**Kick-off memo: robotic-arm 3D bioprinter**

Our service division places bioprinting stations in client laboratories, runs them and repairs them on site. It needs its own machine: an enclosed workstation in which a six-axis robot arm prints cell-laden inks and changes its own tools. We will build 40 a year.

What it must do:
- Carry 3 kg at the tool flange, tool included. Clients' tools fit ISO 9409-1-31.5-4-M5.
- Reach a 250 × 200 mm print area with the needle upright, up to 100 mm above the print surface, and tilt the needle 20° any way at its centre.
- Return the needle to a point within 0.05 mm.
- Hold standard well plates (127.76 × 85.48 mm), microscope slides and 60 mm dishes.
- Print from 30 mL Luer barrels with air at 6.9 bar.
- Keep the print surface anywhere from 5 to 110 °C, and one ink at up to 110 °C, also while it waits.
- Keep at least eight tools ready inside.

Where it stands:
- Ordinary laboratory, 230 V single phase, 1,500 W at most.
- With its doors shut it fits 1,150 mm wide, 900 mm deep and 1,500 mm high, the operator's screen not counted. It weighs 250 kg at most.
- Inks and wash get spilt. No dust from the machine may fall on the print.

Safety and service:
- Operators watch the work but cannot reach a moving arm or a barrel under pressure.
- Loss of power or air must drop neither arm nor tool.
- One technician with hand tools changes fuses and backup batteries without taking the arm down.

The maker is a machine-building shop. It will make no permanent moulds or dies, and two fitters assemble each station.

## Design

**Where the arm stands, and what it must reach**

The stage, the waiting tools, a needle gauge and a wash bottle all want floor or wall within reach of one arm. If the arm stands on the floor, its base takes about 270 × 180 mm behind the stage, where the gauge belongs, and its lowest joint sits where spilt ink runs. I hang it from the ceiling instead. The floor stays free, and the 1,500 mm height allows it.

Eight tools in one row at 94 mm pitch need 7 × 94 + 52 = 710 mm. Only the front and back are that long. The front is the loading door, and the middle of a back row falls in the 20° that the first joint cannot turn to. So the docks go on the two side walls, five a side. Each tool hangs on a dovetail by its own weight.

The farthest dock sets the links. J1 stands 155 mm behind the cabinet's middle and J2 is 100 mm off its axis, 672 mm above the frame's underside. A front dock lies 479 mm from J1, so the wrist must be 379 mm out and 298 mm down from J2, or 482 mm away. Two links of 250 mm give 500. The stage's near edge sets the fold: 125 mm above the plate, J3 is at −50.4° of its −51°. Reliefs in the upper arm let the forearm fold that far.

**Torque, joint by joint**

I take 3 kg with its centre 80 mm beyond the flange, and estimate 11 kg of links outboard of J2 with their centre 0.24 m out.

- J1 turns about a vertical axis and lifts nothing. The stretched arm has about 3.2 kg m², so the reducer's 96 N m peak gives 30 rad/s².
- J2 needs 3 × 9.81 × 0.645 + 11 × 9.81 × 0.24 = 45 N m and has 61 rated.
- J3 needs 3 × 9.81 × 0.395 = 11.6 N m, and about 5 for forearm and wrist. It has 23.
- J4 and J5 need 3 × 9.81 × 0.145 = 4.3 N m at worst, and about 0.4 for the wrist itself. They have 5.4.
- J6 has 3.5 N m, which by itself would allow the load 100 mm off its axis (2.9 N m).

Backlash decides the reducers. One arc minute at J2 moves the flange, 565 mm away, by 0.16 mm, three times the allowance. That rules out ordinary planetary gears, so I use strain-wave units of 80:1 and 50:1 with crossed-roller output bearings. At J2 and J3 a ball bearing on a hollow hub carries the other side of the fork. It floats against a wave washer, so only the reducer locates the link along the axis.

The motors sit beside the reducers and drive them by toothed belts, J6's through a pair of mitre gears as well. That leaves the joint axes free for the harness, which runs through J1's hollow shaft, the two hubs and J4, where it twists and does not bend. The wrist motors lie 117 mm back in the forearm, which keeps their mass off the wrist. The J4 tube has an 11 mm bore and is full with four motor and encoder leads, so the tool's cable and two air tubes leave at the elbow. They run outside as coils, clamped at elbow, forearm and tool flange.

J2 to J6 have brakes that close without power. J1 needs none against gravity. The tool changer locks by a spring and opens by air.

**A frame that holds the arm still**

Bolted slotted profile would trap ink in its slots, so the frame is welded steel tube, powder coated, with posts of 110 × 50 × 3 mm. The arm bolts to a 20 mm aluminium plate on two cross beams 220 mm apart. J2's peak of 96 N m loads each beam with 96 / 0.22 = 436 N. On a 50 × 30 × 4 mm tube that spans 784 mm, pinned at its ends, that is about 0.13 mm of bend. The welded ends and the plate reduce it. It still reaches the needle enlarged by the arm's height, so fast moves and printing must be kept apart.

The electrics need a dry place. In a side cabinet the drives need 150 mm, and their plugs and cables about 30 more. With the stop button 94 mm proud on the other side, the width would be 900 + 94 + 180 = 1,174 mm, over the limit. Below the floor they would sit under the spills. They go on a deck under a steel hood on top, cooled by a filtered fan. A collar with a foam edge closes the ceiling round the arm's base, to keep the hood's air out of the chamber. The belts run under closed covers, which have gaskets at J2 and J3.

**Stage and inks**

The stage plate stands on three springs and is pulled down by three levelling bolts, with 3 mm of travel. A 160 W Peltier unit under it heats and cools. The plate weighs about 2.2 kg, so it reaches 110 °C from 20 °C in 2.2 × 900 × 90 / 160 ≈ 1,110 s before losses. The unit gives its heat to liquid, and the chiller stands in the cabinet's foot behind a slotted cover, where a leak runs out below the mains.

At 6.9 bar the air pushes a barrel's cap with 0.69 × π/4 × 22.5² = 274 N, so the cap hooks under the barrel's flange. The hot tool has a phenolic laminate body, as acetal would soften at 110 °C. Four spring pins in its dock feed its heater and read its sensor while it waits.

**Making forty a year without dies**

Milling the upper arm from solid would start from 160 × 114 × 353 mm, or 17 kg, and turn most of it into chips. The five hollow links are therefore sand cast in A356 with 6 mm walls, 1.2° of draft and 2.5 mm left for machining. Bores and seats are then milled. Covers with deep hollow shapes are printed in nylon. Hood, deck, dock walls and motor plates are laser cut. The other tool bodies and the docks are milled from acetal. Motors, reducers, belts, changer, valves and safety parts are bought.

**Doors, assembly and service**

Three polycarbonate doors each have a coded switch and a guard lock. A stop brakes the drives for 0.3 s and then removes their torque. It also vents the barrel. A spring bolts each lock, and only power draws the bolt, once the pressure switch reads none; a magnetic lock would let go at once in a power cut. If the power stays away, a technician takes out the rear panes' ten screws and frees a side door's lock from behind with a screwdriver.

The fitters weld the frame, drill it for hood, floor and arm, coat it, then lay in floor and ceiling. The arm is built on the bench, lifted through the 800 × 890 mm front opening and held by four M8 screws. Docks, stage and tools follow, then deck, hood and doors. A hatch in the hood's back reaches the encoder batteries and arm plugs; one on the right reaches the fuses. Two cells share the load through diodes, so one can be changed while the other keeps the counts.

**Check against the brief**

- Payload of 3 kg: met in static torque with its centre on the flange's axis and up to 80 mm beyond its face; farther out or well off the axis it must be lighter. The flange pattern is met.
- Print area: met. The upright needle covers the whole 292 × 247 mm plate to 125 mm. At 200 mm only about two thirds is left, because J3 can fold no further.
- Tilt of 20° at the centre: met, with the wrist at most 409 mm from J2.
- Repeatability of 0.05 mm: to be tested, beams included.
- Well plates, slides and 30 mL barrels: met by pockets of 128.3 × 86 and 76.5 × 26.5 mm and by clamps. The dish pocket is 61 mm wide, 1 mm more than a full 60 mm foot; at 58 mm it would shut out every foot wider than that. A narrower foot lies loose and needs a ring, not yet drawn. To be tested with the clients' dishes.
- Stage at 5 to 110 °C and ink at 110 °C: to be tested.
- Eight tools: met, with ten docks.
- Size: met at 1,016 × 796 × 1,308 mm over stop button, knob and fittings.
- Mass: estimated at 190 kg, to be weighed.
- Supply: 6.5 A at 230 V is 1,495 W, to be measured. All motors at rated power and the 24 V loads take 1,100 + 16.8 × 24 = 1,503 W before losses, over the 1,500; a cap on motor power must be added. The dispenser's 6.9 bar needs more at the inlet; whether the laboratories have it is to be asked of the buyer.
- Dust: the belts are covered and the hood is closed off. Once the cables are laid, the fitters stop the gaps round them with sealing putty. Eight screws close the spare threaded holes in the front right post, whose top opens into the hood; left open, they would pass its air through about 110 mm². To be tested. There is no sterile filter.
- Spills: floor and stage plate have sealed edges, but the joint under the stage, round the cooler's window, still needs sealant and a trial.
- Guarding: not shown yet; both stop channels are tested on every station. The locks' 300 N must be checked against a pull at the handles. The pressure switch sits ahead of the dispenser, so the barrel's venting must be timed against the locks' delay. In a power cut the locks' springs keep the doors shut. How fast the arm and the air pressure die down then is to be tested, for a technician must wait that long before he unscrews the rear panes.
- Holding arm and tool without power or air: met for the tool by the changer's spring lock, rated 10 kg. The brakes must hold 45 / 80 = 0.56 N m at J2's motor and 16.6 / 70 = 0.24 at J3's; the order must name their torque.
- Service by one technician: met for the batteries, through the back hatch. The fuse block lies about 370 mm in from the right one, past the air regulator and cables; to be tested. If a hand cannot work there, the block must move nearer.
- No permanent moulds or dies: met. Forty a year with two fitters: assembly time to be measured on the first station.

Three weak spots remain. J2's range passes the ceiling by 7°, and only the controller and a safe limit in its drive prevent contact until its groove is cut shorter. The hard stops of J1 to J3 are sized for 90°/s, not full speed; the drives' safe monitors must be proved to hold that. J4 to J6 still need hard stops, which the model does not have: that need is missed. J4 turns through 400° and J6 through 720°, and a pin in a groove allows less than 360°. Each dog that is carried along for part of the way adds less than another 360°, so J4 needs one and J6 two. J5's 270° would suit a pin, but its place beside the wrist's bearing and its load have yet to be worked out.

design.py (build123d, millimetres) builds the pieces and their assembly, and ends with product, the parts list, where each made piece names the folder of its shop programs. Its other words: bodies: what moves as one, the first standing still; joins: how the copies of a body hold; joints: a tree, each at 0 in the pose drawn; stops: copies that meet at the end of a range; couples: gears, screws, belts and cables; springs: their two ends; cables: drawn only; order: each copy with the way it comes from, and how far; show: about six seconds of the product at work; yearly: how many are made in a year; spec: the ratings, loads, sizes and flows of such a product; drives: what moves each axis; tools: tool points with their payload. Part 1 of 6:

FILE: design.py
"""Bioprinting workstation: a six-axis arm hangs in a glazed cabinet, fetches syringe tools from wall docks and prints on a heated stage."""

import functools
import math
from types import SimpleNamespace as Sizes

from build123d import *


# ---------------------------------------------------------------- cabinet
FOOT_H = 8
HALF_W, HALF_D, FRAME_H, TOTAL_H = 450, 380, 965, 1300
POST_W, POST_D, TUBE_R = 50, 110, 5
TUBE_WALL = 3
OPEN_X, OPEN_Y = HALF_W - POST_W, HALF_D - POST_D  # half widths of the door openings
RAIL, HEAD_RAIL_H, SIDE_RAIL_H, SILL_Z = 50, 25, 30, 268
FLOOR_Z, FLOOR_T = RAIL, 10  # thickness
BEARER_Y, FOOT_X = 240, 330
BEAM_W, BEAM_H, BEAM_WALL, BEAM_SPAN = 30, 50, 4, 220
END_PLATE = Sizes(w=50, h=56, t=8)
SHEET, BEND_R = 1.5, 3  # thickness
PANE_T, PANE_GAP, SEAL_W, SEAL_T = 6, 5, 10, 4
SEAL_SQUEEZE = 1.7  # of the foam that stands beyond a door's edge
STRIP_W, STRIP_T = 20, 4  # behind the rear panes

# ---------------------------------------------------------------- arm: axes, and their angles as drawn
ARM_Y, ARM_Z = 155, 992  # J1 on the base's mounting face
SHOULDER_OFFSET, SHOULDER_DROP, UPPER_ARM, FOREARM, WRIST_L = 100, 320, 250, 250, 65
J1_POSE, J2_POSE, J3_POSE, J5_POSE = 0, 16, -32, 106

CABINET = Pos(0, 0, FOOT_H)
BASE = CABINET * Pos(0, ARM_Y, ARM_Z)
SHOULDER = BASE * Pos(0, -SHOULDER_OFFSET, -SHOULDER_DROP)  # origin on J2
UPPER = SHOULDER * Rot(J2_POSE, 0, 0)  # origin on J2, J3 down its -z
ELBOW = UPPER * Pos(0, 0, -UPPER_ARM) * Rot(J3_POSE, 0, 0)  # origin on J3, J4 along its -y; the forearm shares it
WRIST = ELBOW * Pos(0, -FOREARM, 0) * Rot(J5_POSE - 90, 0, 0)  # origin on J5, J6 down its -z

# ---------------------------------------------------------------- fasteners and fits
PITCH = {3: 0.5, 4: 0.7, 5: 0.8, 6: 1, 8: 1.25}
CLEAR = {3: 3.4, 4: 4.5, 5: 5.5, 6: 6.6, 8: 9}
HEADS = {"ISO4762": {3: (5.5, 3, 2.5), 4: (7, 4, 3), 5: (8.5, 5, 4), 6: (10, 6, 5), 8: (13, 8, 6)},
         "ISO7380": {3: (5.7, 1.65, 2), 4: (7.6, 2.2, 2.5), 5: (9.5, 2.75, 3), 6: (10.5, 3.3, 4)}}  # across, high, key
SUNK_HEAD = 11.2  # ISO 10642 M5
RIVET_NUTS, NUT_HEAD = {4: (6, 9), 5: (7, 10), 6: (9, 12), 8: (11, 14)}, 1.5  # countersunk, for the tubes' thin walls: hole and length as set
FLOAT = 0.5  # holes that span two welded members are so much wider
CABLE_HOLE, CABLE_BORE = 12, 8  # of every grommet
SLIP = 0.03  # a pilot is so much under its bore
TIGHT = 0.02  # a bearing's seat is so much under its outer ring (N7)
LEAD = 0.5  # lead-in chamfer
SLOT_LONG, SLOT_PLAY = 1, 0.02  # a dowel's slot is so much longer than wide, and so much wider than its nominal size
MARK_D, MARK_DEPTH = 2, 2
DRAFT, STOCK = 1.2, 2.5  # sand castings: degrees, and metal left for machining
# The pattern maker rounds the inside corners of patterns and core boxes to R3; here they are sharp

UP, DOWN = (Align.CENTER, Align.CENTER, Align.MIN), (Align.CENTER, Align.CENTER, Align.MAX)
CENTRE = [(0, 0)]
SIDES = (-1, 1)


# ================================================================ modelling helpers
def polar(radius, angle, centre=(0, 0)):
    return centre[0] + radius * math.cos(math.radians(angle)), centre[1] + radius * math.sin(math.radians(angle))


def ring(circle, count, first=0, centre=(0, 0)):
    """Spots on a bolt circle."""
    return [polar(circle / 2, first + 360 * k / count, centre) for k in range(count)]


def swung(spots, angle):
    """Spots or circles, turned about the origin."""
    return [(*polar(math.hypot(u, v), math.degrees(math.atan2(v, u)) + angle), *rest) for u, v, *rest in spots]


def grid(us, vs):
    return [(u, v) for u in us for v in vs]


def pair(half, middle=0):
    return middle - half, middle + half


def look(side, axis):
    return "-+"[side > 0] + axis


def facing(way, level, spots=CENTRE):
    """Places on the face that looks along way ("+X" to "-Z") and lies at level; a spot gives the two other coordinates."""
    k = "XYZ".index(way[1])
    normal = [int(way[0] + "1") * (i == k) for i in range(3)]
    return [Location(Plane((*spot[:k], level, *spot[k:]), x_dir=(k != 0, k == 0, 0), z_dir=normal)) for spot in spots]


def within(frames, places):
    return [frame * place for frame in (frames if isinstance(frames, list) else [frames]) for place in places]


def hole(kind, places, d, depth, lead=0):
    """Sinks a hole into a face at each place, with a lead-in if it guides something."""
    with Locations(*places):
        Cylinder(d / 2, depth, align=DOWN, mode=Mode.SUBTRACT)
        if lead:
            Cone(d / 2, d / 2 + lead, lead, align=DOWN, mode=Mode.SUBTRACT)
        if kind == "blind thread":  # the core hole runs on for three pitches
            Cylinder((d - PITCH[d]) / 2, depth + 3 * PITCH[d], align=DOWN, mode=Mode.SUBTRACT)


def drill(places, d, depth):
    hole("plain", places, d, depth)


def bore(places, d, depth, lead=LEAD):
    """An H7 seat."""
    hole("seat", places, d, depth, lead)


def tap(places, m, depth):
    hole("blind thread", places, m, depth)


def tap_through(places, m, depth):
    hole("thread", places, m, depth)


def nut_holes(places, m, wall=TUBE_WALL):
    hole("drilled", places, RIVET_NUTS[m][0], wall, NUT_HEAD)


def slab(sketch, axis, start, end, mode=Mode.ADD):
    """Extrudes a sketch, drawn in the two other coordinates, along that axis from start to end."""
    plane, way = {"X": (Plane.YZ, 1), "Y": (Plane.XZ, -1), "Z": (Plane.XY, 1)}[axis]
    return extrude(plane.offset(way * min(start, end)) * sketch, amount=abs(end - start), dir=plane.z_dir * way, mode=mode)


def drafted(sketch, axis, parting, ends, angle=DRAFT, mode=Mode.ADD):
    """The same from a casting's parting plane to each end, with draft."""
    plane, way = {"X": (Plane.YZ, 1), "Y": (Plane.XZ, -1), "Z": (Plane.XY, 1)}[axis]
    for end in ends:
        face = (plane.offset(way * parting) * sketch).face()
        out = plane.z_dir * way * math.copysign(1, end - parting)
        extrude(face if face.normal_at().dot(out) > 0 else -face, amount=abs(end - parting), taper=angle, mode=mode)


def block(xs, ys, zs, mode=Mode.ADD):
    with Locations((min(xs), min(ys), min(zs))):
        Box(*(max(span) - min(span) for span in (xs, ys, zs)), align=(Align.MIN,) * 3, mode=mode)


def lathe(profile, mode=Mode.ADD, at=Location()):
    """Revolves a list of (diameter, z) about z."""
    revolve(at * Face(Wire.make_polygon([(d / 2, 0, z) for d, z in profile])), Axis(at), mode=mode)


def disc(radius, centre=(0, 0)):
    with BuildSketch() as sketch:
        with Locations(centre):
            Circle(radius)
    return sketch.sketch


def panel(us, vs, radius=0):
    with BuildSketch() as sketch:
        with Locations((sum(us) / 2, sum(vs) / 2)):
            Rectangle(abs(us[1] - us[0]), abs(vs[1] - vs[0]))
        if radius:
            fillet(sketch.vertices(), radius)
    return sketch.sketch


def figure(corners):
    """A polygon, counter-clockwise; a third number rounds that corner."""
    with BuildSketch() as sketch:
        Polygon(*[corner[:2] for corner in corners], align=None)
        for corner in corners:
            if len(corner) > 2:
                fillet(sketch.vertices().sort_by_distance((*corner[:2], 0))[0], corner[2])
    return sketch.sketch


def flank_angle(a, b):
    """Where the straight between two circles of an outline looks."""
    return math.degrees(math.atan2(b[1] - a[1], b[0] - a[0]) - math.acos((a[2] - b[2]) / math.dist(a[:2], b[:2])))


def wrap(circles, inset=0):
    """The outline that runs counter-clockwise round circles (u, v, radius); a negative radius is a hollow."""
    circles = [(u, v, r - inset) for u, v, r in circles]
    following = circles[1:] + circles[:1]
    normals = list(map(flank_angle, circles, following))
    with BuildSketch() as sketch:
        with BuildLine():
            for k, (a, b) in enumerate(zip(circles, following)):
                sweep = (normals[k] - normals[k - 1]) % 360 - 360 * (a[2] < 0)
                ThreePointArc(*[polar(a[2], normals[k - 1] + sweep * part, a[:2]) for part in (0, 0.5, 1)])
                Line(polar(a[2], normals[k], a[:2]), polar(b[2], normals[k], b[:2]))
        make_face()
    return sketch.sketch


def arc_groove(radius, ends, width):
    """A round-ended groove about the origin, counter-clockwise between two angles."""
    (start, end), half = ends, width / 2
    with BuildSketch() as sketch:
        with BuildLine():
            for r in pair(half, radius):
                ThreePointArc(*[polar(r, angle) for angle in (start, (start + end) / 2, end)])
            for angle, side in zip(ends, SIDES):
                ThreePointArc(*[polar(half, angle + side * turn, polar(radius, angle)) for turn in (0, 90, 180)])
        make_face()
    return sketch.sketch


def dowel_slot(d, spot, locator):
    """It points at the dowel or pilot that locates the piece, so its own dowel only clocks it, and their distance may scatter"""
    with BuildSketch() as sketch:
        with Locations(spot):
            SlotCenterToCenter(SLOT_LONG, d + SLOT_PLAY, rotation=math.degrees(math.atan2(spot[1] - locator[1], spot[0] - locator[0])))
    return sketch.sketch


def sink_slot(sketch, axis, mouth, end, lead):
    """Sinks a slot from the face at mouth, with a lead-in."""
    slab(sketch, axis, mouth, end, Mode.SUBTRACT)
    drafted(offset(sketch, lead, mode=Mode.PRIVATE), axis, mouth, [mouth + math.copysign(lead, end - mouth)], 45, Mode.SUBTRACT)


def zero_marks(*places):
    """Dimples that line up across a joint at its zero. They fix the motor's turn, and its encoder gives the rest"""
    drill([place for group in places for place in group], MARK_D, MARK_DEPTH)


def with_bosses(side, rim, spots, boss, corner):
    """A pocket inside a rim, led round its screw bosses with that corner radius; a spot's third number gives its boss another radius."""
    with BuildSketch() as sketch:
        add(wrap(side, rim + corner))
        for u, v, *own in spots:
            add(disc(max([boss, *own]) + corner, (u, v)), mode=Mode.SUBTRACT)
        offset(amount=corner)
    return sketch.sketch


def flange_section(edge, height, thick=SHEET, radius=BEND_R):
    """A sheet that lies on z = 0 and is bent up at its edge; (across, z)."""
    return figure([(0, 0), (edge, 0, radius + thick), (edge, height), (edge - thick, height), (edge - thick, thick, radius), (0, thick)])


# ================================================================ drive units, inside the covers
# Hollow strain wave units with a crossed roller output bearing and lip seals. z = 0 is the flange's seat, the output looks up.
SIZE_20 = Sizes(ratio=80, flange=95, flange_t=8, circle=84, m=4, body=74, length=28, out_z=31, out_d=62, out_circle=40, out_m=6, shaft=26, bore=21, hub=34,
                hub_circle=27.5, stub=5)
SIZE_17 = Sizes(ratio=50, flange=79, flange_t=7, circle=71, m=3, body=63, length=24, out_z=27, out_d=52, out_circle=40, out_m=4, shaft=24, bore=19, hub=32,
                hub_circle=25.5, stub=6)
SIZE_14 = Sizes(ratio=50, flange=68, flange_t=7, circle=61, m=3, body=53, length=22, out_z=25, out_d=44, out_circle=34, out_m=3, shaft=18, bore=14, hub=27,
                hub_circle=20.5, stub=12)
UNIT_SCREWS, PULLEY_SCREWS, PILOT_DEPTH = 8, 3, 2.5
# Flat strain wave units of the wrist, with a plain input shaft. z = 0 is the back face.
# J5's output screws stand outside the wrist's bearing, so that it is pressed on first, with the bare wrist on the anvil.
BEND_UNIT = Sizes(ratio=50, body=62, length=19, pilot=30, circle=46, out_d=52, out_z=21.5, out_spots=ring(44, 4, 45), shaft_l=15)
TWIST_UNIT = Sizes(ratio=50, body=60, length=18, pilot=24, circle=51, out_d=38, out_z=19, out_spots=ring(29, 4)[1:], shaft_l=32.8)
WRIST_PILOT_H, WRIST_SHAFT, WRIST_FLAT = 2, 6, 2.5
PILOT_RELIEF = 0.2  # under the wrist housing's pilot, so that only its face bears on the side plate
# key (DIN 6885): width, height of its back over the axis, length
SERVO_400 = Sizes(side=60, case=70, brake=32, encoder=28, pilot=50, pilot_h=2.5, circle=70, m=4, shaft=14, shaft_l=23, key=(5, 9, 14), rotor=30, side_plug=None)
SERVO_400_PLAIN = Sizes(**{**vars(SERVO_400), "brake": 0})
SERVO_150 = Sizes(side=40, case=66, brake=28, encoder=22, pilot=30, pilot_h=2, circle=46, m=3, shaft=8, shaft_l=23, key=(3, 5.2, 14), rotor=18, side_plug=None)
SERVO_50 = Sizes(**{**vars(SERVO_150), "case": 38, "brake": 22, "encoder": 18, "shaft_l": 11.5, "key": (3, 5.2, 8), "side_plug": (-14, 14)})
WRIST_SERVO = Sizes(**{**vars(SERVO_50), "side_plug": (-15, -6)})
KEY_ROOM = 0.2  # over a key's back
PLUG_H = 4
# Belts: HTD 3M, 9 wide, and round-tooth 2 mm, 6 wide. reach: from the motor's flange to the middle of the belt.
HTD = Sizes(pitch=3, width=9, land=0.38, back=0.8, depth=1.28, groove=0.95, tooth=(0.75, 0.4, 1.1), face=12.5, rim=1.2, reach=17.25)
GT2 = Sizes(pitch=2, width=6, land=0.25, back=0.4, depth=0.76, groove=0.6, tooth=(0.47, 0.25, 0.65), face=8, rim=0.7, reach=7.5)

# ================================================================ links
WALL = 6  # of the castings
GAP_X, BARREL_X, POCKET_X, FORK_X, COVER_X = 58, 57, 70, 80, 98  # across the shoulder and the upper arm
SHOULDER_GAP = BARREL_X + 2  # a link swings 2 clear of a fork's cored face
COVER_WALL, COVER_EDGE, RIM, SCREW_IN = 2.5, 3, 5.5, 4.5
GASKET_T, GASKET_GAP, LAND_D = 1.5, 1.2, 5.2  # a land round each screw bears on the link and sets the squeeze
BOSS_R, NOTCH_W, COVER_GRIP = 4.5, 7, 6
HUB_D, HUB_T, HUB_CIRCLE, HUB_PILOT, HUB_BORE = 70, 4, 62, 53, 30
SIDE_BEARING = Sizes(bore=40, outer=52, width=7, at=49, washer=2, waves=4)  # its inner ring floats on the hub, against a wave washer
BEARING_SHOULDER = 48.5
WAVE_STRIP = 0.6  # of every wave washer
SLIDE = 1.5  # a motor plate moves so far each way to tension its belt
CLIP = Sizes(bundle=18.4, high=14.5, screw=17, foot=2, wide=6)  # holds the harness in the base and under each right cover
LINE_CLIP = Sizes(bundle=7, high=5, screw=11, foot=2.4, wide=10)  # clamps the three coiled lines on the forearm and on the wrist adapter
# Bent strips, each with two screws in its foot and a clip on its upright
HARNESS_BRACKET = Sizes(wide=24, long=38, high=80, t=3, r=4, screws=grid([0], (7, 21)), clip=(4, 72))
LINE_BRACKET = Sizes(wide=16, long=62, high=31, t=3, r=4, screws=grid([0], (7, 23)), clip=(0, 15))
TUBE_COLLAR, J1_COLLAR_D, J4_COLLAR_D = 1.5, 29, 21  # a reducer's output face traps each cable tube by its collar

# Hard stops, OVERRUN degrees beyond the ranges: a hardened pin runs in a groove and meets its end through polyurethane. angle: where the pin stands
# The drives' safe monitors let no axis reach its stop faster than 90 degrees a second: 2.4 J at J2 with arm and payload stretched out. Its buffer gives
# 3 degrees under that, before the links meet, and the pin bears on its seat with 85 MPa (47 at the peak torque).
# J1 has no brake: its pin tilts about its foot in a thick bush, which takes 15 J in 7 degrees.
RANGES, OVERRUN = {"J1": (-170, 170), "J2": (-160, 65), "J3": (-51, 225), "J4": (-200, 200), "J5": (-135, 135), "J6": (-360, 360)}, 0.5
J1_STOP = Sizes(radius=60, angle=-62, pin=10, length=45, groove=12, depth=9, bush=25, bush_h=16, steps=((15, 10), (11, 5)))
J2_STOP = Sizes(radius=46, angle=146, span=RANGES["J2"], pin=12, length=30, groove=13, buffer=16, buffer_h=7.5, boss=10.5)
J3_STOP = Sizes(radius=34, angle=-93, span=RANGES["J3"], pin=10, length=20, groove=11, buffer=13, buffer_h=6.5)
STOP_FLOOR, BUFFER_GRIP = 49, 0.3  # x of both links' grooves; a buffer is so much wider than its pocket

BASE_R, BASE_H, BASE_FLANGE, BASE_FLANGE_T, BASE_BOLTS = 80, 173, 180, 14, grid(pair(75), pair(75))
BASE_DOWELS, TOOLING_HOLES = [(-62, 80), (62, -80)], ring(136, 6)
BASE_PORTS = within([Rot(0, 0, a) for a in (170, -72)], facing("+X", BASE_R, [(0, -150)]))  # two blanked ports
BAY_X, BAY_Y, BAY_END = 108, 58, 180
BAY_SCREWS = grid(pair(49), (-66, -150))  # both rows lie under the ceiling
RING_H, RING_PILOT, RING_SCREWS, RING_GRIP = 24, 124, ring(148, 12, 15), 11
J1_SEAT, J1_SPAN = -148, 111  # the reducer's seat, and the distance to its motor
J1_PLATE_Z, J1_PLATE_SCREWS = J1_SEAT + 2 * HTD.reach - 3, grid((66, 90), pair(41))
SOCKET_X, SOCKET_PLATE_SCREWS = 25, grid(pair(35), pair(80))
NECK_D, SEAL_OD, SEAL_H = 75, 90, 8  # shaft seal
J1_OUT = SHOULDER_DROP + J1_SEAT - SIZE_20.out_z  # above J2
J1_AXIS, J1_WEB, PLUG_D = (0, SHOULDER_OFFSET), 7, 48
J1_STOP_PIN, J2_STOP_PIN = polar(J1_STOP.radius, J1_STOP.angle, J1_AXIS), polar(J2_STOP.radius, J2_STOP.angle)

BARREL_R, J2_SPAN, J2_LINE, J2_MOTOR_R, WAIST_R = 57, 111, 34, 50, 70
J2_MOTOR = polar(J2_SPAN, J2_LINE)
WAIST = (127.5, 60.2)  # the hollows of the shoulder's sides: distance from J2, angle off the belt's line
SHOULDER_COVER = [(0, 0, BARREL_R), (*polar(WAIST[0], -WAIST[1]), -WAIST_R), (J2_SPAN, 0, J2_MOTOR_R), (*polar(*WAIST), -WAIST_R)]  # along the belt's line
SHOULDER_COVER_SCREWS = [polar(BARREL_R - SCREW_IN, a) for a in (78, 146, -146, -78)] + [polar(J2_MOTOR_R - SCREW_IN, a, (J2_SPAN, 0)) for a in (-90, 0, 90)]
SHOULDER_SIDE, SHOULDER_SCREWS = swung(SHOULDER_COVER, J2_LINE), swung(SHOULDER_COVER_SCREWS, J2_LINE)
SHOULDER_TOP, SHOULDER_FRONT = 116, 18
MARK_PAD = Sizes(w=14, front=SHOULDER_FRONT - 3, zs=(96, SHOULDER_TOP))  # raised, for J1's zero mark
PLUG_FACE = J2_MOTOR[1] - J2_MOTOR_R + 2  # sunk, so that the upper arm clears it while J2's buffer gives
J1_STOP_FOOT = SHOULDER_TOP - J1_STOP.bush_h - sum(depth for _, depth in J1_STOP.steps)
J2_PLATE_SCREWS, J2_CABLE_WAY = ring(72, 4, 0, J2_MOTOR), (48, 60)
SHOULDER_CLIP = facing("+X", POCKET_X)[0] * Rot(0, 0, -math.degrees(math.atan2(*J2_CABLE_WAY))) * Pos(0, math.hypot(*J2_CABLE_WAY) / 2, 0)
SHOULDER_PORTS = within([Rot(a, 0, 0) for a in (0, 25)], facing("-Y", -BARREL_R - 1, grid(pair(64), [0])))  # for the user's brackets

FORK_R, J3_SPAN = 46, 138
J3_AXIS, J3_MOTOR = (0, -UPPER_ARM), (0, J3_SPAN - UPPER_ARM)
UPPER_SIDE = [(*J3_MOTOR, FORK_R), (*J3_AXIS, FORK_R)]
UPPER_NECK = [(0, 0, BARREL_R), (-63, -62, -25), (*J3_MOTOR, FORK_R), (63, -62, -25)]
UPPER_SCREWS = grid(pair(FORK_R - SCREW_IN), (-120, -172, -224))
UPPER_CLIP = facing("+X", POCKET_X, [(0, -185)])[0]
NECK_PORT = Pos(0, *J3_MOTOR) * Rot(flank_angle(*UPPER_NECK[1:3]) - 90, 0, 0) * Pos(-51, 24, FORK_R)
UPPER_PORTS = [*facing("-Y", -FORK_R, grid(pair(66), [-120]) + grid(pair(64), [-245])), NECK_PORT]  # for the user's brackets
ELBOW_ROOM, SCOOP_R, SCOOP_TILT, SCOOP_START = 100, 70, 13, (41, -88)
FOLD_X, FOLD_FLOOR, FOLD_KNEE, FOLD_SLOPE = 53, 25.5, 116, 37  # a relief at the foot of each scoop clears the folded forearm by 4
J2_WEB, SMALL_PLATE_SPAN = 7, 27
J3_PLATE_SCREWS = grid([0], pair(SMALL_PLATE_SPAN, J3_MOTOR[1]))
J3_HUB_TURN = 45  # its screws stand clear of the stop pin
J3_HUB_SCREWS = ring(HUB_CIRCLE, 4, J3_HUB_TURN, J3_AXIS)

ELBOW_X, ELBOW_FRONT, ELBOW_BACK, ELBOW_END, ELBOW_TOP, ELBOW_BOTTOM = 56, -55, 40, 75, 45, -63
ELBOW_SCREWS, J3_WEB = grid(pair(48), (37, -55)), 6  # the elbow's back and inside
J4_SEAT, J4_SPAN, NOSE_R = ELBOW_FRONT - SIZE_14.flange_t, 34, 40
NOSE_Y, J4_OUT = J4_SEAT - SIZE_14.length + 0.5, J4_SEAT - SIZE_14.out_z
J4_BELT = SIZE_14.flange_t + SIZE_14.stub - 1.5 + GT2.face / 2
J4_PLATE_Y, J4_PLATE_SCREWS = J4_SEAT + J4_BELT + GT2.reach - 2, grid(pair(SMALL_PLATE_SPAN), [-J4_SPAN])
LINE_OUTLET = (-28, 0)  # user wires and air leave by the elbow's underside
# Behind the elbow's cover the leads of J4 to J6 are plugged: a row for each motor, power beside encoder. The plugs pass the J4 tube one by one
LEAD_PLATE = Sizes(t=2, screws=grid((4, 26), [34]), columns=(28, 38), rows=(-4, 6, 16))
LEAD_PORTS, LEAD_PLUG_D, LEAD_SOCKET_L, LEAD_PLUG_L, J4_BORE = grid(LEAD_PLATE.columns, LEAD_PLATE.rows), 7, 16, 12, 11
# The two keys of a power plug stand at other angles than a signal plug's, so that neither enters the other's socket
LEAD_KEYS = Sizes(power=(0, 60), signal=(0, 120), wide=0.8, radius=2.9, room=0.05)

FORE_GAP, FORE_POCKET, FORE_X, FORE_COVER = 32, 35.5, 45, 49.5
FORE_BACK, FORE_FRONT, FORE_HALF, WRIST_R, J4_WEB = J4_OUT + PILOT_DEPTH, -175, 47, 32, 7
J5_AXIS, WRIST_MOTOR = (-FOREARM, 0), (-133, 21)  # J5's motor lies above the axis, J6's below
FORE_SIDE = [(*J5_AXIS, WRIST_R), (-232, -112, -80), (-148, 25 - FORE_HALF, 25), (-118, 22 - FORE_HALF, 22), (-96, -24, 12), (-96, 24, 12),
             (-118, FORE_HALF - 22, 22), (-148, FORE_HALF - 25, 25), (-232, 112, -80)]
FORE_SCREWS = [(-FOREARM - 28, 0), *grid([-218], pair(29)), *grid([-160], pair(40)), *grid([-89], pair(22))]
SIDE_PLATE_SCREWS, SIDE_PLATE_DOWELS = [*grid([-170], pair(28)), *grid([-98], pair(9))], [(-170, 0), (-98, 0)]
TONGUE_X, TONGUE_R, WRIST_DISC_Z, TWIST_Z = 12, 31, -33, -39
WRIST_BEARING = Sizes(bore=25, outer=37, width=7, at=13, washer=1.5, waves=3)  # 6805; its outer ring floats in the housing, against a wave washer
TWIST_BEARING = Sizes(bore=6, outer=19, width=6, at=-22)  # 626, right behind the driven mitre gear
CROSS_BEARING = Sizes(bore=6, outer=15, width=5, at=24)  # 696
MITRE = Sizes(module=0.8, teeth=20, face=3.2, hub=12, back=15, front=6.2, screw=12.2)
FLANGE = Sizes(d=40, circle=31.5, pilot=20, pin=5, spigot=12)  # ISO 9409-1-31.5-4-M5


def belt_drive(seat, unit, form, teeth, span, line, belt_z, beyond=False, turned=0):
    """Where a joint's belt, pulleys and motor lie. seat looks at the output; line is the angle to the motor; beyond puts the motor on the belt's far side."""
    r1, r2 = (count * form.pitch / (2 * math.pi) for count in teeth)
    slant = math.asin((r1 - r2) / span)
    run = span * math.cos(slant)
    length = 2 * run + r1 * (math.pi + 2 * slant) + r2 * (math.pi - 2 * slant)
    count = round(length / form.pitch)
    pitch = length / count
    first, second = (line + math.degrees(math.pi / 2 - slant - lag) for lag in (0, -run % pitch / r2))  # a groove lies under each tooth
    return Sizes(seat=seat, out=seat * Rot(0, 0, turned), unit=unit, form=form, teeth=teeth, span=span, radii=(r1, r2), slant=slant, run=run, count=count,
                 pitch=pitch, belt_z=belt_z,
                 phases=(first, -second if beyond else second), belt=seat * Pos(0, 0, -belt_z) * Rot(0, 0, line),
                 motor=seat * Pos(*polar(span, line), -belt_z) * Rot(180 * beyond, 0, 0) * Pos(0, 0, form.reach))


def across(frame, side, x, centre=(0, 0)):
    """The seat on the left (-1) or right (1) side of a link, looking inward."""
    return frame * facing(look(-side, "X"), side * x, [centre])[0]


WRIST_SPAN = math.dist(J5_AXIS, WRIST_MOTOR)
WRIST_LINE = math.degrees(math.asin(WRIST_MOTOR[1] / WRIST_SPAN))
J1 = belt_drive(BASE * facing("-Z", J1_SEAT)[0], SIZE_20, HTD, (44, 44), J1_SPAN, 0, HTD.reach, beyond=True)
J2 = belt_drive(across(SHOULDER, -1, POCKET_X), SIZE_20, HTD, (44, 44), J2_SPAN, J2_LINE, HTD.reach, turned=J2_POSE)
J3 = belt_drive(across(UPPER, -1, POCKET_X, J3_AXIS), SIZE_17, HTD, (42, 30), J3_SPAN, 90, HTD.reach, turned=J3_POSE)
J4 = belt_drive(ELBOW * facing("-Y", J4_SEAT)[0], SIZE_14, GT2, (52, 40), J4_SPAN, -90, J4_BELT, beyond=True)
J5 = belt_drive(across(ELBOW, -1, FORE_POCKET, J5_AXIS), BEND_UNIT, GT2, (52, 40), WRIST_SPAN, WRIST_LINE, GT2.reach)
J6 = belt_drive(across(ELBOW, 1, FORE_POCKET, J5_AXIS), TWIST_UNIT, GT2, (40, 40), WRIST_SPAN, WRIST_LINE, GT2.reach)


def belt_pocket(side, screws, inset=0):
    return with_bosses(side, RIM + inset, screws, BOSS_R + inset, 4.2)


def stop_ends(stop):
    """The angles of the two buffers in a link's groove."""
    beyond = OVERRUN + 2 * math.degrees(math.asin((stop.pin + stop.buffer) / 4 / stop.radius))
    return stop.angle - stop.span[1] - beyond, stop.angle - stop.span[0] + beyond


def stop_groove(stop):
    """At each end it opens into a pocket that traps a buffer."""
    ends = stop_ends(stop)
    return arc_groove(stop.radius, ends, stop.groove) + [disc(stop.buffer / 2, polar(stop.radius, angle)) for angle in ends]


def j1_stop_groove():
    play = math.degrees((J1_STOP.groove - J1_STOP.pin) / 2 / J1_STOP.radius)
    return arc_groove(J1_STOP.radius, pair(RANGES["J1"][1] + OVERRUN - play, J1_STOP.angle), J1_STOP.groove)


def square_window(servo, centre):
    half = servo.side / 2 + SLIDE
    return panel(pair(half, centre[0]), pair(half, centre[1]), 5.5)


# ---------------------------------------------------------------- base
LEDGE = (56, 96)  # the J1 motor plate lies on two ledges
LEDGE_CUT = panel((44, 97.8), pair(BAY_Y - WALL - 0.2), 10.2)


@functools.cache
def base_casting():
    """The outside as cast; it parts in y = 0, and the core forms the end of the bay."""
    half = BASE_FLANGE / 2
    with BuildPart() as casting:
        slab(disc(BASE_R), "Z", -BASE_H - 10, 0)
        block((0, BAY_X), pair(BAY_Y), (-BASE_H - 10, 10))
        drafted(panel(pair(half + 2), (-BASE_FLANGE_T - 2, 10)), "Y", 0, pair(half))
        with BuildPart(mode=Mode.INTERSECT):
            drafted(panel((-2 * half, 2 * half), (-BASE_H - STOCK - 1.5, STOCK + 1.5)), "Y", 0, pair(half + 1))
    return casting.part


@functools.cache
def base_room():
    inner = BAY_Y - WALL
    with BuildPart() as room:
        slab(disc(BASE_R - WALL), "Z", -BASE_H + BASE_FLANGE_T, 10)
        slab(disc(RING_PILOT / 2 - STOCK), "Z", -BASE_H - 10, 0)
        slab(panel(pair(inner), (-BASE_H + BASE_FLANGE_T, -10), 6), "X", 0, BAY_X + 10)
        slab(panel(pair(inner), (-BASE_H + WALL, -100), 6), "X", BASE_R + 4, BAY_X + 10)
        slab(panel((0, 98), pair(inner - 0.1), 6), "Z", -40, 10)
        for side in SIDES:  # ledges for the motor plate
            block(LEDGE, (side * 36, side * BAY_Y), (J1_PLATE_Z - 9, J1_PLATE_Z + STOCK), Mode.SUBTRACT)
        for spot in BAY_SCREWS:
            slab(disc(7, spot), "X", BAY_X - 10, BAY_X + 10, Mode.SUBTRACT)
    return room.part


def make_base():
    with BuildPart() as base:
        add(base_casting())
        add(base_room(), mode=Mode.SUBTRACT)
        block((-100, 200), pair(100), (-BASE_H, 0), Mode.INTERSECT)
        slab(LEDGE_CUT, "Z", J1_PLATE_Z, J1_PLATE_Z + STOCK, Mode.SUBTRACT)
        bore(facing("-Z", -BASE_H), RING_PILOT, BASE_FLANGE_T)
        tap(facing("-Z", -BASE_H, RING_SCREWS), 5, 11)
        drill(facing("-Z", -BASE_H, TOOLING_HOLES), CLEAR[5], BASE_FLANGE_T)
        tap_through(facing("+Z", 0, BASE_BOLTS), 8, BASE_FLANGE_T + 3)
        bore(facing("+Z", 0, BASE_DOWELS), 6, 9)
        tap(facing("+Z", 0, SOCKET_PLATE_SCREWS), 4, 8)
        tap_through(facing("+Z", J1_PLATE_Z, J1_PLATE_SCREWS), 4, 9)
        tap_through(facing("+X", BAY_X, BAY_SCREWS), 4, 10)
        tap_through(BASE_PORTS, 6, WALL + 0.2)
    return base.part


def make_bay_cover():
    """Closes the bay of the J1 motor."""
    def shell(inset):
        return figure([(BAY_X, -BASE_H - 3 + inset), (BAY_END - 14 - inset, -BASE_H - 3 + inset, 8 - inset), (BAY_END - inset, -104, 80),
                       (BAY_END - inset, -1 - inset), (BAY_X, -1 - inset)])

    with BuildPart() as cover:
        slab(shell(0), "Y", -BAY_Y, BAY_Y)
        fillet([e for e in cover.edges() if abs(abs(e.center().Y) - BAY_Y) < 0.01 and e.center().X > BAY_X + 1 and e.center().Z < -2], 6)
        slab(shell(3), "Y", 3 - BAY_Y, BAY_Y - 3, Mode.SUBTRACT)
        block((BAY_X, BAY_X + 3), pair(BAY_Y - 3), (-BASE_H, WALL - BASE_H))  # a sill bears on the end of the bay's floor and keeps the belt's dust in
        for spot in BAY_SCREWS:
            slab(disc(6.5, spot), "X", BAY_X, BAY_END - (1.5 if spot[1] > -100 else 12))
        drill(facing("+X", BAY_END, BAY_SCREWS), 8, BAY_END - BAY_X - 5)
        drill(facing("+X", BAY_X + 5, BAY_SCREWS), CLEAR[4], 5)
    return cover.part


RING_PROFILE = [(SEAL_OD + 2 * LEAD, -BASE_H - RING_H), (2 * BASE_R - 2, -BASE_H - RING_H), (2 * BASE_R, -BASE_H - RING_H + 1), (2 * BASE_R, -BASE_H),
                (RING_PILOT - 0.1, -BASE_H), (RING_PILOT - 0.1, -BASE_H + 4), (RING_PILOT - 0.1 - 2, -BASE_H + 5), (98, -BASE_H + 5), (98, J1_SEAT - LEAD),
                (97, J1_SEAT),
                (SIZE_20.body + 2 * LEAD, J1_SEAT), (SIZE_20.body, J1_SEAT - LEAD), (SIZE_20.body, -BASE_H - 1), (80, -BASE_H - 1),
                (80, -BASE_H - RING_H + SEAL_H),
                (SEAL_OD, -BASE_H - RING_H + SEAL_H), (SEAL_OD, -BASE_H - RING_H + LEAD)]


def make_j1_ring():
    """Carries the J1 reducer and its lower seal."""
    with BuildPart() as carrier:
        lathe(RING_PROFILE)
        with BuildSketch(Plane.XY.offset(-BASE_H - RING_GRIP)):
            with PolarLocations(math.hypot(*RING_SCREWS[0]) + 10, len(RING_SCREWS), 15):
                SlotCenterToCenter(20, 11)
        extrude(amount=-RING_H, mode=Mode.SUBTRACT)
        drill(facing("+Z", -BASE_H, RING_SCREWS), CLEAR[5], RING_GRIP)
        tap(facing("+Z", J1_SEAT, ring(SIZE_20.circle, UNIT_SCREWS)), 4, 10)
        slab(j1_stop_groove(), "Z", -BASE_H - RING_H, J1_STOP.depth - BASE_H - RING_H, Mode.SUBTRACT)
        zero_marks(facing("-Y", -BASE_R, [(0, 5 - BASE_H - RING_H)]))
    return carrier.part


# ---------------------------------------------------------------- shoulder
def shoulder_middle(inset=0):
    """Between the forks: the box under J1 and the J2 motor's barrel, clear of the upper arm."""
    back, front, top = J2_MOTOR[0] + J2_MOTOR_R, SHOULDER_FRONT, SHOULDER_TOP
    return wrap([(front + 8, top - 8, 8), (front + 10, 77, 10), (4, 4, -55), (66, 31, 10), (*J2_MOTOR, J2_MOTOR_R), (back - 8, top - 8, 8)], inset)


def shoulder_gap():
    """The room between the forks, in which the upper arm swings."""
    with BuildSketch() as gap:
        add(figure([(-70, -70), (J2_MOTOR[0], -70), (J2_MOTOR[0], 40), (SHOULDER_FRONT + 6, 80), (-70, 80)]))
        add(shoulder_middle(), mode=Mode.SUBTRACT)
    return gap.sketch


def shoulder_pocket(side):
    """On the right it leaves a boss, so that J2's stop pin has a seat as deep as the fork."""
    return belt_pocket(SHOULDER_SIDE, SHOULDER_SCREWS + [(*J2_STOP_PIN, J2_STOP.boss)] * (side > 0))


def shoulder_pocket_core(side, inset=0):
    cored = wrap(SHOULDER_SIDE, RIM + BOSS_R + 1 + inset)
    return cored - disc(J2_STOP.boss + STOCK + inset, J2_STOP_PIN) if side > 0 else cored


def j2_mark(x):
    return within(Rot(-20, 0, 0), facing("-Y", -BARREL_R - 0.5, [(x, 0)]))


def plug_boss():
    with BuildPart() as boss:
        slab(disc(PLUG_D / 2 + 5, J1_AXIS), "Z", 0, J2_MOTOR[1] - 20)
        with BuildPart(mode=Mode.INTERSECT):
            drafted(panel((0, 200), (J2_MOTOR[1] - J2_MOTOR_R - STOCK - 0.5, 100)), "X", 0, pair(PLUG_D))
    return boss.part


@functools.cache
def shoulder_casting():
    """The outside as cast; it parts in x = 0, and a core forms the gap between the forks."""
    lean = math.tan(math.radians(DRAFT))
    with BuildPart() as casting:
        drafted(wrap(SHOULDER_SIDE, -FORK_X * lean), "X", 0, pair(FORK_X + STOCK))
        drafted(panel((SHOULDER_FRONT - GAP_X * lean, J2_MOTOR[0] + J2_MOTOR_R), (J2_MOTOR[1], SHOULDER_TOP + GAP_X * lean), 8), "X", 0, pair(GAP_X))
        drafted(panel((MARK_PAD.front, SHOULDER_FRONT + 10), MARK_PAD.zs, 1.5), "X", 0, pair(MARK_PAD.w / 2))
        slab(disc(NECK_D / 2 + STOCK, J1_AXIS), "Z", SHOULDER_TOP - 10, J1_OUT + 10)
        with BuildPart(mode=Mode.INTERSECT):
            drafted(panel((-100, 200), (-100, J1_OUT + PILOT_DEPTH + STOCK)), "X", 0, pair(FORK_X + 5))
        add(plug_boss())
    return casting.part


@functools.cache
def shoulder_room():
    with BuildPart() as room:
        slab(shoulder_middle(WALL), "X", WALL - GAP_X, GAP_X - WALL)
        slab(disc(J2_MOTOR_R - WALL - 2, J2_MOTOR), "X", 8 - POCKET_X, POCKET_X - 8)
        slab(disc(NECK_D / 2 - WALL, J1_AXIS), "Z", J2_MOTOR[1], J1_OUT - J1_WEB)
        slab(disc(38, J2_MOTOR), "X", 0, FORK_X)  # the motor's plug is reached here
        slab(disc(11, J2_CABLE_WAY), "X", 0, FORK_X)
        slab(square_window(Sizes(side=SERVO_400.side - 2 * STOCK), J2_MOTOR), "X", -FORK_X, 0)
        for side, bore in zip(SIDES, (SIZE_20.body, HUB_PILOT)):
            slab(shoulder_pocket_core(side), "X", side * (POCKET_X + STOCK), side * (FORK_X + 10))
            slab(disc(bore / 2 - STOCK), "X", 0, side * FORK_X)
        for radius, foot in ((J1_STOP.bush / 2 + 4.5, SHOULDER_TOP - J1_STOP.bush_h - WALL), (11, J1_STOP_FOOT - 5)):  # boss for J1's stop
            slab(wrap([(*J1_STOP_PIN, radius), (GAP_X, J1_STOP_PIN[1], radius)]), "Z", foot, SHOULDER_TOP, Mode.SUBTRACT)
        with BuildPart():
            slab(shoulder_gap(), "X", -SHOULDER_GAP, SHOULDER_GAP)
            add(plug_boss(), mode=Mode.SUBTRACT)
    return room.part


def make_shoulder():
    cheek = POCKET_X - SHOULDER_GAP
    with BuildPart() as shoulder:
        add(shoulder_casting())
        add(shoulder_room(), mode=Mode.SUBTRACT)
        block(pair(FORK_X), (-100, 200), (-100, J1_OUT + PILOT_DEPTH), Mode.INTERSECT)
        for side in SIDES:
            slab(shoulder_pocket(side), "X", side * POCKET_X, side * FORK_X, Mode.SUBTRACT)
            tap(facing(look(side, "X"), side * FORK_X, SHOULDER_SCREWS), 3, 7)
        bore(facing("-X", -POCKET_X), SIZE_20.body, cheek)
        tap_through(facing("-X", -POCKET_X, ring(SIZE_20.circle, UNIT_SCREWS)), 4, cheek)
        slab(square_window(SERVO_400, J2_MOTOR), "X", -POCKET_X, -GAP_X, Mode.SUBTRACT)
        tap_through(facing("-X", -POCKET_X, J2_PLATE_SCREWS), 4, 8)
        bore(facing("+X", POCKET_X), HUB_PILOT, cheek)
        tap_through(facing("+X", POCKET_X, ring(HUB_CIRCLE, 4)), 4, cheek)
        bore(facing("+X", FORK_X, [J2_STOP_PIN]), J2_STOP.pin - TIGHT, FORK_X - SHOULDER_GAP)
        # the neck: a track for the seal, a pilot for the reducer's output, and seats for its screws
        slab(disc(NECK_D / 2 + 5, J1_AXIS) - disc((NECK_D - SLIP) / 2, J1_AXIS), "Z", SHOULDER_TOP + 4, J1_OUT + PILOT_DEPTH, Mode.SUBTRACT)
        bore(facing("+Z", J1_OUT + PILOT_DEPTH, [J1_AXIS]), SIZE_20.out_d, PILOT_DEPTH)
        drill(facing("+Z", J1_OUT, [J1_AXIS]), J1_COLLAR_D + 0.4, TUBE_COLLAR + 0.1)
        bore(facing("+Z", J1_OUT - TUBE_COLLAR - 0.1, [J1_AXIS]), 24, J1_WEB - TUBE_COLLAR - 0.1)
        drill(facing("+Z", J1_OUT, ring(SIZE_20.out_circle, UNIT_SCREWS, 0, J1_AXIS)), CLEAR[SIZE_20.out_m], J1_WEB)
        drill(facing("-Z", PLUG_FACE, [J1_AXIS]), PLUG_D, 20)
        slab(disc(PLUG_D / 2 + 7, J1_AXIS), "Z", PLUG_FACE - 10, PLUG_FACE, Mode.SUBTRACT)
        tap([*SHOULDER_PORTS, SHOULDER_CLIP * Pos(CLIP.screw, 0, 0)], 4, 8)
        level = SHOULDER_TOP + 1
        for d, depth in ((J1_STOP.bush, J1_STOP.bush_h + 1), *J1_STOP.steps):  # the bush's seat, room for the pin to tilt, and its foot
            hole("plain", facing("+Z", level, [J1_STOP_PIN]), d, depth, 2 * LEAD * (d == J1_STOP.bush))
            level -= depth
        zero_marks(facing("-Y", MARK_PAD.front, [(0, SHOULDER_TOP - 4)]), j2_mark(-SHOULDER_GAP - 4))
    return shoulder.part


# ---------------------------------------------------------------- upper arm
def scoops(radius, mode):
    """Hollows in front and behind, where the forearm folds in."""
    for side in SIDES:
        with Locations(Pos(0, side * SCOOP_START[0], SCOOP_START[1]) * Rot(-side * SCOOP_TILT, 0, 0) * Pos(0, side * SCOOP_R, 15)):
            Cylinder(radius, 92, align=DOWN, mode=mode)


def fold_reliefs(wall=0):
    """Lets the forearm's full width fold in to the end of J3's range."""
    floor, knee, rise = FOLD_FLOOR - wall, FOLD_KNEE - UPPER_ARM + wall * math.tan(math.radians(FOLD_SLOPE / 2)), 30
    corners = [(floor, -UPPER_ARM), (floor + rise, -UPPER_ARM), (floor + rise, knee + rise / math.tan(math.radians(FOLD_SLOPE))), (floor, knee, 15 + wall)]
    with BuildPart(mode=Mode.PRIVATE) as reliefs:
        for side in SIDES:
            slab(figure([(side * y, *rest) for y, *rest in corners][::side]), "X", -FORK_X, FORK_X)
        with BuildPart(mode=Mode.INTERSECT):
            drafted(panel(pair(FOLD_X + wall), (-320, 0)), "Y", 0, pair(60), -DRAFT)
    return reliefs.part


@functools.cache
def upper_arm_casting():
    """The outside as cast; it parts in y = 0."""
    with BuildPart() as forks:
        slab(wrap(UPPER_SIDE), "X", -2 * FORK_X, 2 * FORK_X)
    with BuildPart() as neck:
        slab(wrap(UPPER_NECK), "X", -FORK_X, FORK_X)
    with BuildPart() as barrel:
        slab(disc(BARREL_R), "X", -FORK_X, FORK_X)
    with BuildPart() as casting:
        for body, half in ((forks.part, FORK_X + STOCK + 1), (neck.part, BARREL_X - 0.5), (barrel.part, BARREL_X + STOCK + 1)):
            with BuildPart(mode=Mode.PRIVATE) as trimmed:
                drafted(panel(pair(half), (-320, 80)), "Y", 0, pair(BARREL_R + 1))
                add(body, mode=Mode.INTERSECT)
            add(trimmed.part)
        drafted(panel(pair(GAP_X), (-330, ELBOW_ROOM - UPPER_ARM), 6), "Y", 0, pair(FORK_R + 2), -DRAFT, Mode.SUBTRACT)
        scoops(SCOOP_R, Mode.SUBTRACT)
        add(fold_reliefs(), mode=Mode.SUBTRACT)
    return casting.part


@functools.cache
def upper_arm_room():
    web = SIZE_20.out_z - POCKET_X
    with BuildPart() as room:
        slab(wrap(UPPER_NECK, WALL), "X", web + J2_WEB, SIDE_BEARING.at - 4)
        slab(wrap(UPPER_NECK, WALL) - disc(BARREL_R), "X", WALL - BARREL_X, BARREL_X - WALL)
        slab(disc(FORK_R - WALL - 2, J3_MOTOR), "X", 8 - POCKET_X, FORK_X)
        block(pair(100), pair(60), (-200, ELBOW_ROOM - UPPER_ARM + WALL + 1), Mode.SUBTRACT)
        scoops(SCOOP_R + WALL - 1, Mode.SUBTRACT)
        add(fold_reliefs(WALL - 1), mode=Mode.SUBTRACT)
        x, y, z = NECK_PORT.position
        drafted(disc(6, (x, z)), "Y", y, [y + 11], mode=Mode.SUBTRACT)  # keeps that port blind
        slab(square_window(Sizes(side=SERVO_150.side - 2 * STOCK), J3_MOTOR), "X", -FORK_X, 0)
        slab(disc(BARREL_R - WALL - 1), "X", -BARREL_X - 10, web - PILOT_DEPTH - STOCK)  # the J2 reducer reaches into this cup
        slab(disc(14), "X", -BARREL_X, 0)
        slab(disc(BEARING_SHOULDER / 2 - STOCK), "X", 0, BARREL_X + 10)
        for side, bore in zip(SIDES, (SIZE_17.body, HUB_PILOT)):
            slab(wrap(UPPER_SIDE, RIM + BOSS_R + 1), "X", side * (POCKET_X + STOCK), side * (FORK_X + 10))
            slab(disc(bore / 2 - STOCK, J3_AXIS), "X", side * (GAP_X - 3), side * FORK_X)
    return room.part

def make_upper_arm():
    web = SIZE_20.out_z - POCKET_X
    with BuildPart() as arm:
        add(upper_arm_casting())
        add(upper_arm_room(), mode=Mode.SUBTRACT)
        block(pair(FORK_X), pair(100), (-400, 100), Mode.INTERSECT)
        for side in SIDES:
            slab(disc(BARREL_R + 3), "X", side * BARREL_X, side * FORK_X, Mode.SUBTRACT)
            slab(belt_pocket(UPPER_SIDE, UPPER_SCREWS), "X", side * POCKET_X, side * FORK_X, Mode.SUBTRACT)
            tap(facing(look(side, "X"), side * FORK_X, UPPER_SCREWS), 3, 7)
        # J2: the reducer's output on the left, the bearing on the right
        drill(facing("-X", web - PILOT_DEPTH - 5), SIZE_20.body + 6, 5)
        bore(facing("-X", web - PILOT_DEPTH), SIZE_20.out_d, PILOT_DEPTH)
        drill(facing("-X", web, ring(SIZE_20.out_circle, UNIT_SCREWS)), CLEAR[SIZE_20.out_m], J2_WEB)
        bore(facing("+X", BARREL_X), SIDE_BEARING.outer - TIGHT, BARREL_X - SIDE_BEARING.at)
        drill(facing("+X", SIDE_BEARING.at), BEARING_SHOULDER, 4)
        slab(stop_groove(J2_STOP), "X", STOP_FLOOR, BARREL_X, Mode.SUBTRACT)
        # J3: reducer, motor and hub
        bore(facing("-X", -POCKET_X, [J3_AXIS]), SIZE_17.body, POCKET_X - GAP_X)
        tap_through(facing("-X", -POCKET_X, ring(SIZE_17.circle, UNIT_SCREWS, 0, J3_AXIS)), 3, POCKET_X - GAP_X)
        slab(square_window(SERVO_150, J3_MOTOR), "X", -POCKET_X, -GAP_X, Mode.SUBTRACT)
        tap_through(facing("-X", -POCKET_X, J3_PLATE_SCREWS), 3, 8)
        bore(facing("+X", POCKET_X, [J3_AXIS]), HUB_PILOT, POCKET_X - GAP_X)
        tap_through(facing("+X", POCKET_X, J3_HUB_SCREWS), 4, POCKET_X - GAP_X)
        tap([UPPER_CLIP * Pos(CLIP.screw, 0, 0)], 4, 8)
        bore(facing("+X", POCKET_X, [polar(J3_STOP.radius, J3_STOP.angle, J3_AXIS)]), J3_STOP.pin - TIGHT, POCKET_X - GAP_X)
        tap(UPPER_PORTS, 4, 5)
        zero_marks(j2_mark(4 - BARREL_X), facing("-Z", -UPPER_ARM - FORK_R, [(-GAP_X - 4, 0)]))
    return arm.part


# ---------------------------------------------------------------- elbow
PILLAR_CUT = panel(pair(36), (-J4_SPAN - 17, -J4_SPAN + 13), 8.2)


@functools.cache
def elbow_casting():
    """The outside as cast; it parts in x = 0."""
    with BuildPart() as casting:
        drafted(figure([(ELBOW_FRONT - 1, ELBOW_BOTTOM - 1, 14), (ELBOW_BACK + 12, ELBOW_BOTTOM - 1), (ELBOW_BACK + 12, ELBOW_TOP + 1),
                        (ELBOW_FRONT - 1, ELBOW_TOP + 1, 14)]), "X", 0, pair(ELBOW_X + STOCK))
        fillet([e for e in casting.edges() if abs(e.center().X) > ELBOW_X and e.center().Y < ELBOW_BACK], 9)
        slab(disc(NOSE_R), "Y", NOSE_Y - 10, ELBOW_FRONT + 5)
        with BuildPart(mode=Mode.INTERSECT):
            drafted(panel((NOSE_Y - STOCK - 1, ELBOW_BACK + STOCK + 1), pair(100)), "X", 0, pair(70))
    return casting.part


@functools.cache
def elbow_room():
    web, front = SIZE_17.out_z - POCKET_X, ELBOW_FRONT + 7
    with BuildPart() as room:
        slab(panel(pair(ELBOW_X - WALL), (ELBOW_BOTTOM + 5, ELBOW_TOP - 5), 18), "Y", front, ELBOW_BACK + 10)
        slab(disc(38), "X", -ELBOW_X, web + J3_WEB, Mode.SUBTRACT)
        slab(disc(J3_STOP.radius + 10), "X", SIDE_BEARING.at - 4, ELBOW_X, Mode.SUBTRACT)
        for x, z in J4_PLATE_SCREWS:  # pillars for the motor plate
            slab(panel(pair(6, x), (ELBOW_BOTTOM, z + 6), 5), "Y", front, J4_PLATE_Y + STOCK, Mode.SUBTRACT)
        for x, z in LEAD_PLATE.screws:  # bosses under the roof
            slab(wrap([(x, z, BOSS_R), (x, ELBOW_TOP, BOSS_R)]), "Y", ELBOW_BACK - 13, ELBOW_BACK + 10, Mode.SUBTRACT)
        slab(disc(20), "Y", NOSE_Y, front)
        slab(disc(SIZE_14.flange / 2 - STOCK), "Y", NOSE_Y - 10, ELBOW_FRONT - STOCK)
        slab(disc(SIZE_17.out_d / 2 - STOCK), "X", -ELBOW_X - 10, web - STOCK)
        slab(disc(12), "X", -ELBOW_X, 0)
        slab(disc(BEARING_SHOULDER / 2 - STOCK), "X", 0, ELBOW_X + 10)
    return room.part


def make_elbow():
    web = SIZE_17.out_z - POCKET_X
    with BuildPart() as elbow:
        add(elbow_casting())
        add(elbow_room(), mode=Mode.SUBTRACT)
        block(pair(ELBOW_X), (NOSE_Y, ELBOW_BACK), pair(100), Mode.INTERSECT)
        drill(facing("-X", -ELBOW_X), SIZE_17.body + 2, ELBOW_X + web - PILOT_DEPTH)
        bore(facing("-X", web - PILOT_DEPTH), SIZE_17.out_d, PILOT_DEPTH)
        drill(facing("-X", web, ring(SIZE_17.out_circle, UNIT_SCREWS)), CLEAR[SIZE_17.out_m], J3_WEB)
        bore(facing("+X", ELBOW_X), SIDE_BEARING.outer - TIGHT, ELBOW_X - SIDE_BEARING.at)
        drill(facing("+X", SIDE_BEARING.at), BEARING_SHOULDER, 4)
        bore(facing("-Y", NOSE_Y), SIZE_14.flange, ELBOW_FRONT - NOSE_Y)
        tap_through(facing("-Y", ELBOW_FRONT, ring(SIZE_14.circle, UNIT_SCREWS)), 3, 7)
        slab(PILLAR_CUT, "Y", J4_PLATE_Y, J4_PLATE_Y + 5, Mode.SUBTRACT)
        tap(facing("+Y", J4_PLATE_Y, J4_PLATE_SCREWS), 3, 7)
        tap(facing("+Y", ELBOW_BACK, ELBOW_SCREWS + LEAD_PLATE.screws), 3, 7)
        drill(facing("-Z", ELBOW_BOTTOM - 2, [LINE_OUTLET]), CABLE_HOLE, 8)
        slab(stop_groove(J3_STOP), "X", STOP_FLOOR, ELBOW_X, Mode.SUBTRACT)
        zero_marks(facing("-Z", ELBOW_BOTTOM - 0.5, [(10 - ELBOW_X, 0)]), facing("+Z", NOSE_R, [(0, NOSE_Y + 4)]))
    return elbow.part


def make_lead_plate():
    """Carries the six sockets, and the bush that holds the wrist's leads on the J4 axis."""
    x, (low, _, high) = LEAD_PLATE.columns[-1], LEAD_PLATE.rows
    with BuildPart() as plate:
        slab(wrap([(0, 0, 10.5), (x, low, 6.5), (x, high, 6.5), *[(*spot, 5) for spot in LEAD_PLATE.screws[::-1]]]), "Z", -LEAD_PLATE.t, 0)
        drill(facing("+Z", 0), J4_BORE, LEAD_PLATE.t)
        drill(facing("+Z", 0, LEAD_PORTS), LEAD_PLUG_D, LEAD_PLATE.t)
        drill(facing("+Z", 0, LEAD_PLATE.screws), CLEAR[3], LEAD_PLATE.t)
    return plate.part


def make_elbow_cover():
    def shell(inset):
        return figure([(ELBOW_BACK, ELBOW_BOTTOM + inset), (ELBOW_END - inset, ELBOW_BOTTOM + inset, 22 - inset),
                       (ELBOW_END - inset, ELBOW_TOP - inset, 22 - inset), (ELBOW_BACK, ELBOW_TOP - inset)])

    with BuildPart() as cover:
        slab(shell(0), "X", -ELBOW_X, ELBOW_X)
        fillet([e for e in cover.edges() if abs(e.center().X) > ELBOW_X - 0.01 and e.center().Y > ELBOW_BACK + 1], 7)
        slab(shell(3.5), "X", 3.5 - ELBOW_X, ELBOW_X - 3.5, Mode.SUBTRACT)
        for spot in ELBOW_SCREWS:
            slab(disc(5.5, spot), "Y", ELBOW_BACK, ELBOW_END - 14)
        drill(facing("+Y", ELBOW_END, ELBOW_SCREWS), 6.5, ELBOW_END - ELBOW_BACK - 4)
        drill(facing("+Y", ELBOW_BACK + 4, ELBOW_SCREWS), CLEAR[3], 4)
    return cover.part


# ---------------------------------------------------------------- forearm and wrist
WRIST_PLUG_Y = WRIST_MOTOR[0] + SERVO_50.side / 2 + PLUG_H
BAY_PLAY = 1  # the motors' bay is milled over its whole depth, so far from them at either end of their slide
BAY_HALF = WRIST_MOTOR[1] + SERVO_50.side / 2 + BAY_PLAY
MOTOR_BAY = panel(pair(SERVO_50.side / 2 + SLIDE + BAY_PLAY, WRIST_MOTOR[0]), pair(BAY_HALF), 5.5 + BAY_PLAY)
FORE_WINDOW = MOTOR_BAY + panel((WRIST_MOTOR[0], WRIST_PLUG_Y + SLIDE), pair(19.5), 5.5)  # each motor comes out on its belt's side, plug and all
FORE_PARTING, FORE_SWELL = STOCK - FORE_GAP, 0.6
# The bracket for the coiled lines lies on the forearm's upper flank, over its front wall, and reaches out to the left
FLANK = (Pos(FORE_PARTING, *FORE_SIDE[-2][:2]) * Rot(flank_angle(*FORE_SIDE[-2:]) - 90, 0, 0) * Pos(0, -17, FORE_SIDE[-2][2] + FORE_SWELL)
         * Rot(0, DRAFT, 0))
LINE_BRACKET_SEAT = FLANK * Pos(32, 0, 0) * Rot(0, 0, 90)


def fore_core(inset=0):
    return panel((inset - 165, -104 - inset), pair(BAY_HALF - STOCK - inset), 13)


def fore_pocket():
    return with_bosses(FORE_SIDE, 4, FORE_SCREWS, 3.5, 3.2)


def wrist_plate_screws(side):
    return grid(pair(SMALL_PLATE_SPAN, WRIST_MOTOR[0]), [-side * WRIST_MOTOR[1]])


@functools.cache
def forearm_casting():
    """The outside as cast; it parts at the fork's inner face."""
    with BuildPart() as casting:
        drafted(wrap(FORE_SIDE, -FORE_SWELL), "X", FORE_PARTING, [-FORE_X - STOCK, FORE_GAP + STOCK])
        drafted(panel((-320, FORE_FRONT - STOCK - 1), pair(60)), "X", FORE_PARTING, [FORE_X], -DRAFT, Mode.SUBTRACT)
        drafted(panel((-100, FORE_BACK + STOCK + 1.4), pair(26.5), 2), "X", FORE_PARTING, [-FORE_X - STOCK, FORE_GAP + STOCK])
    return casting.part


@functools.cache
def forearm_room():
    with BuildPart() as room:
        slab(fore_core(), "X", -FORE_GAP + 3, FORE_GAP + 10)
        slab(disc(PLUG_D / 2 - 2), "Y", J4_OUT - J4_WEB, -110)
        slab(panel(pair(18, WRIST_MOTOR[0]), pair(38), 6), "X", -FORE_X, 0)
        slab(wrap(FORE_SIDE, 9), "X", -FORE_X - 10, -FORE_POCKET - STOCK)
    return room.part
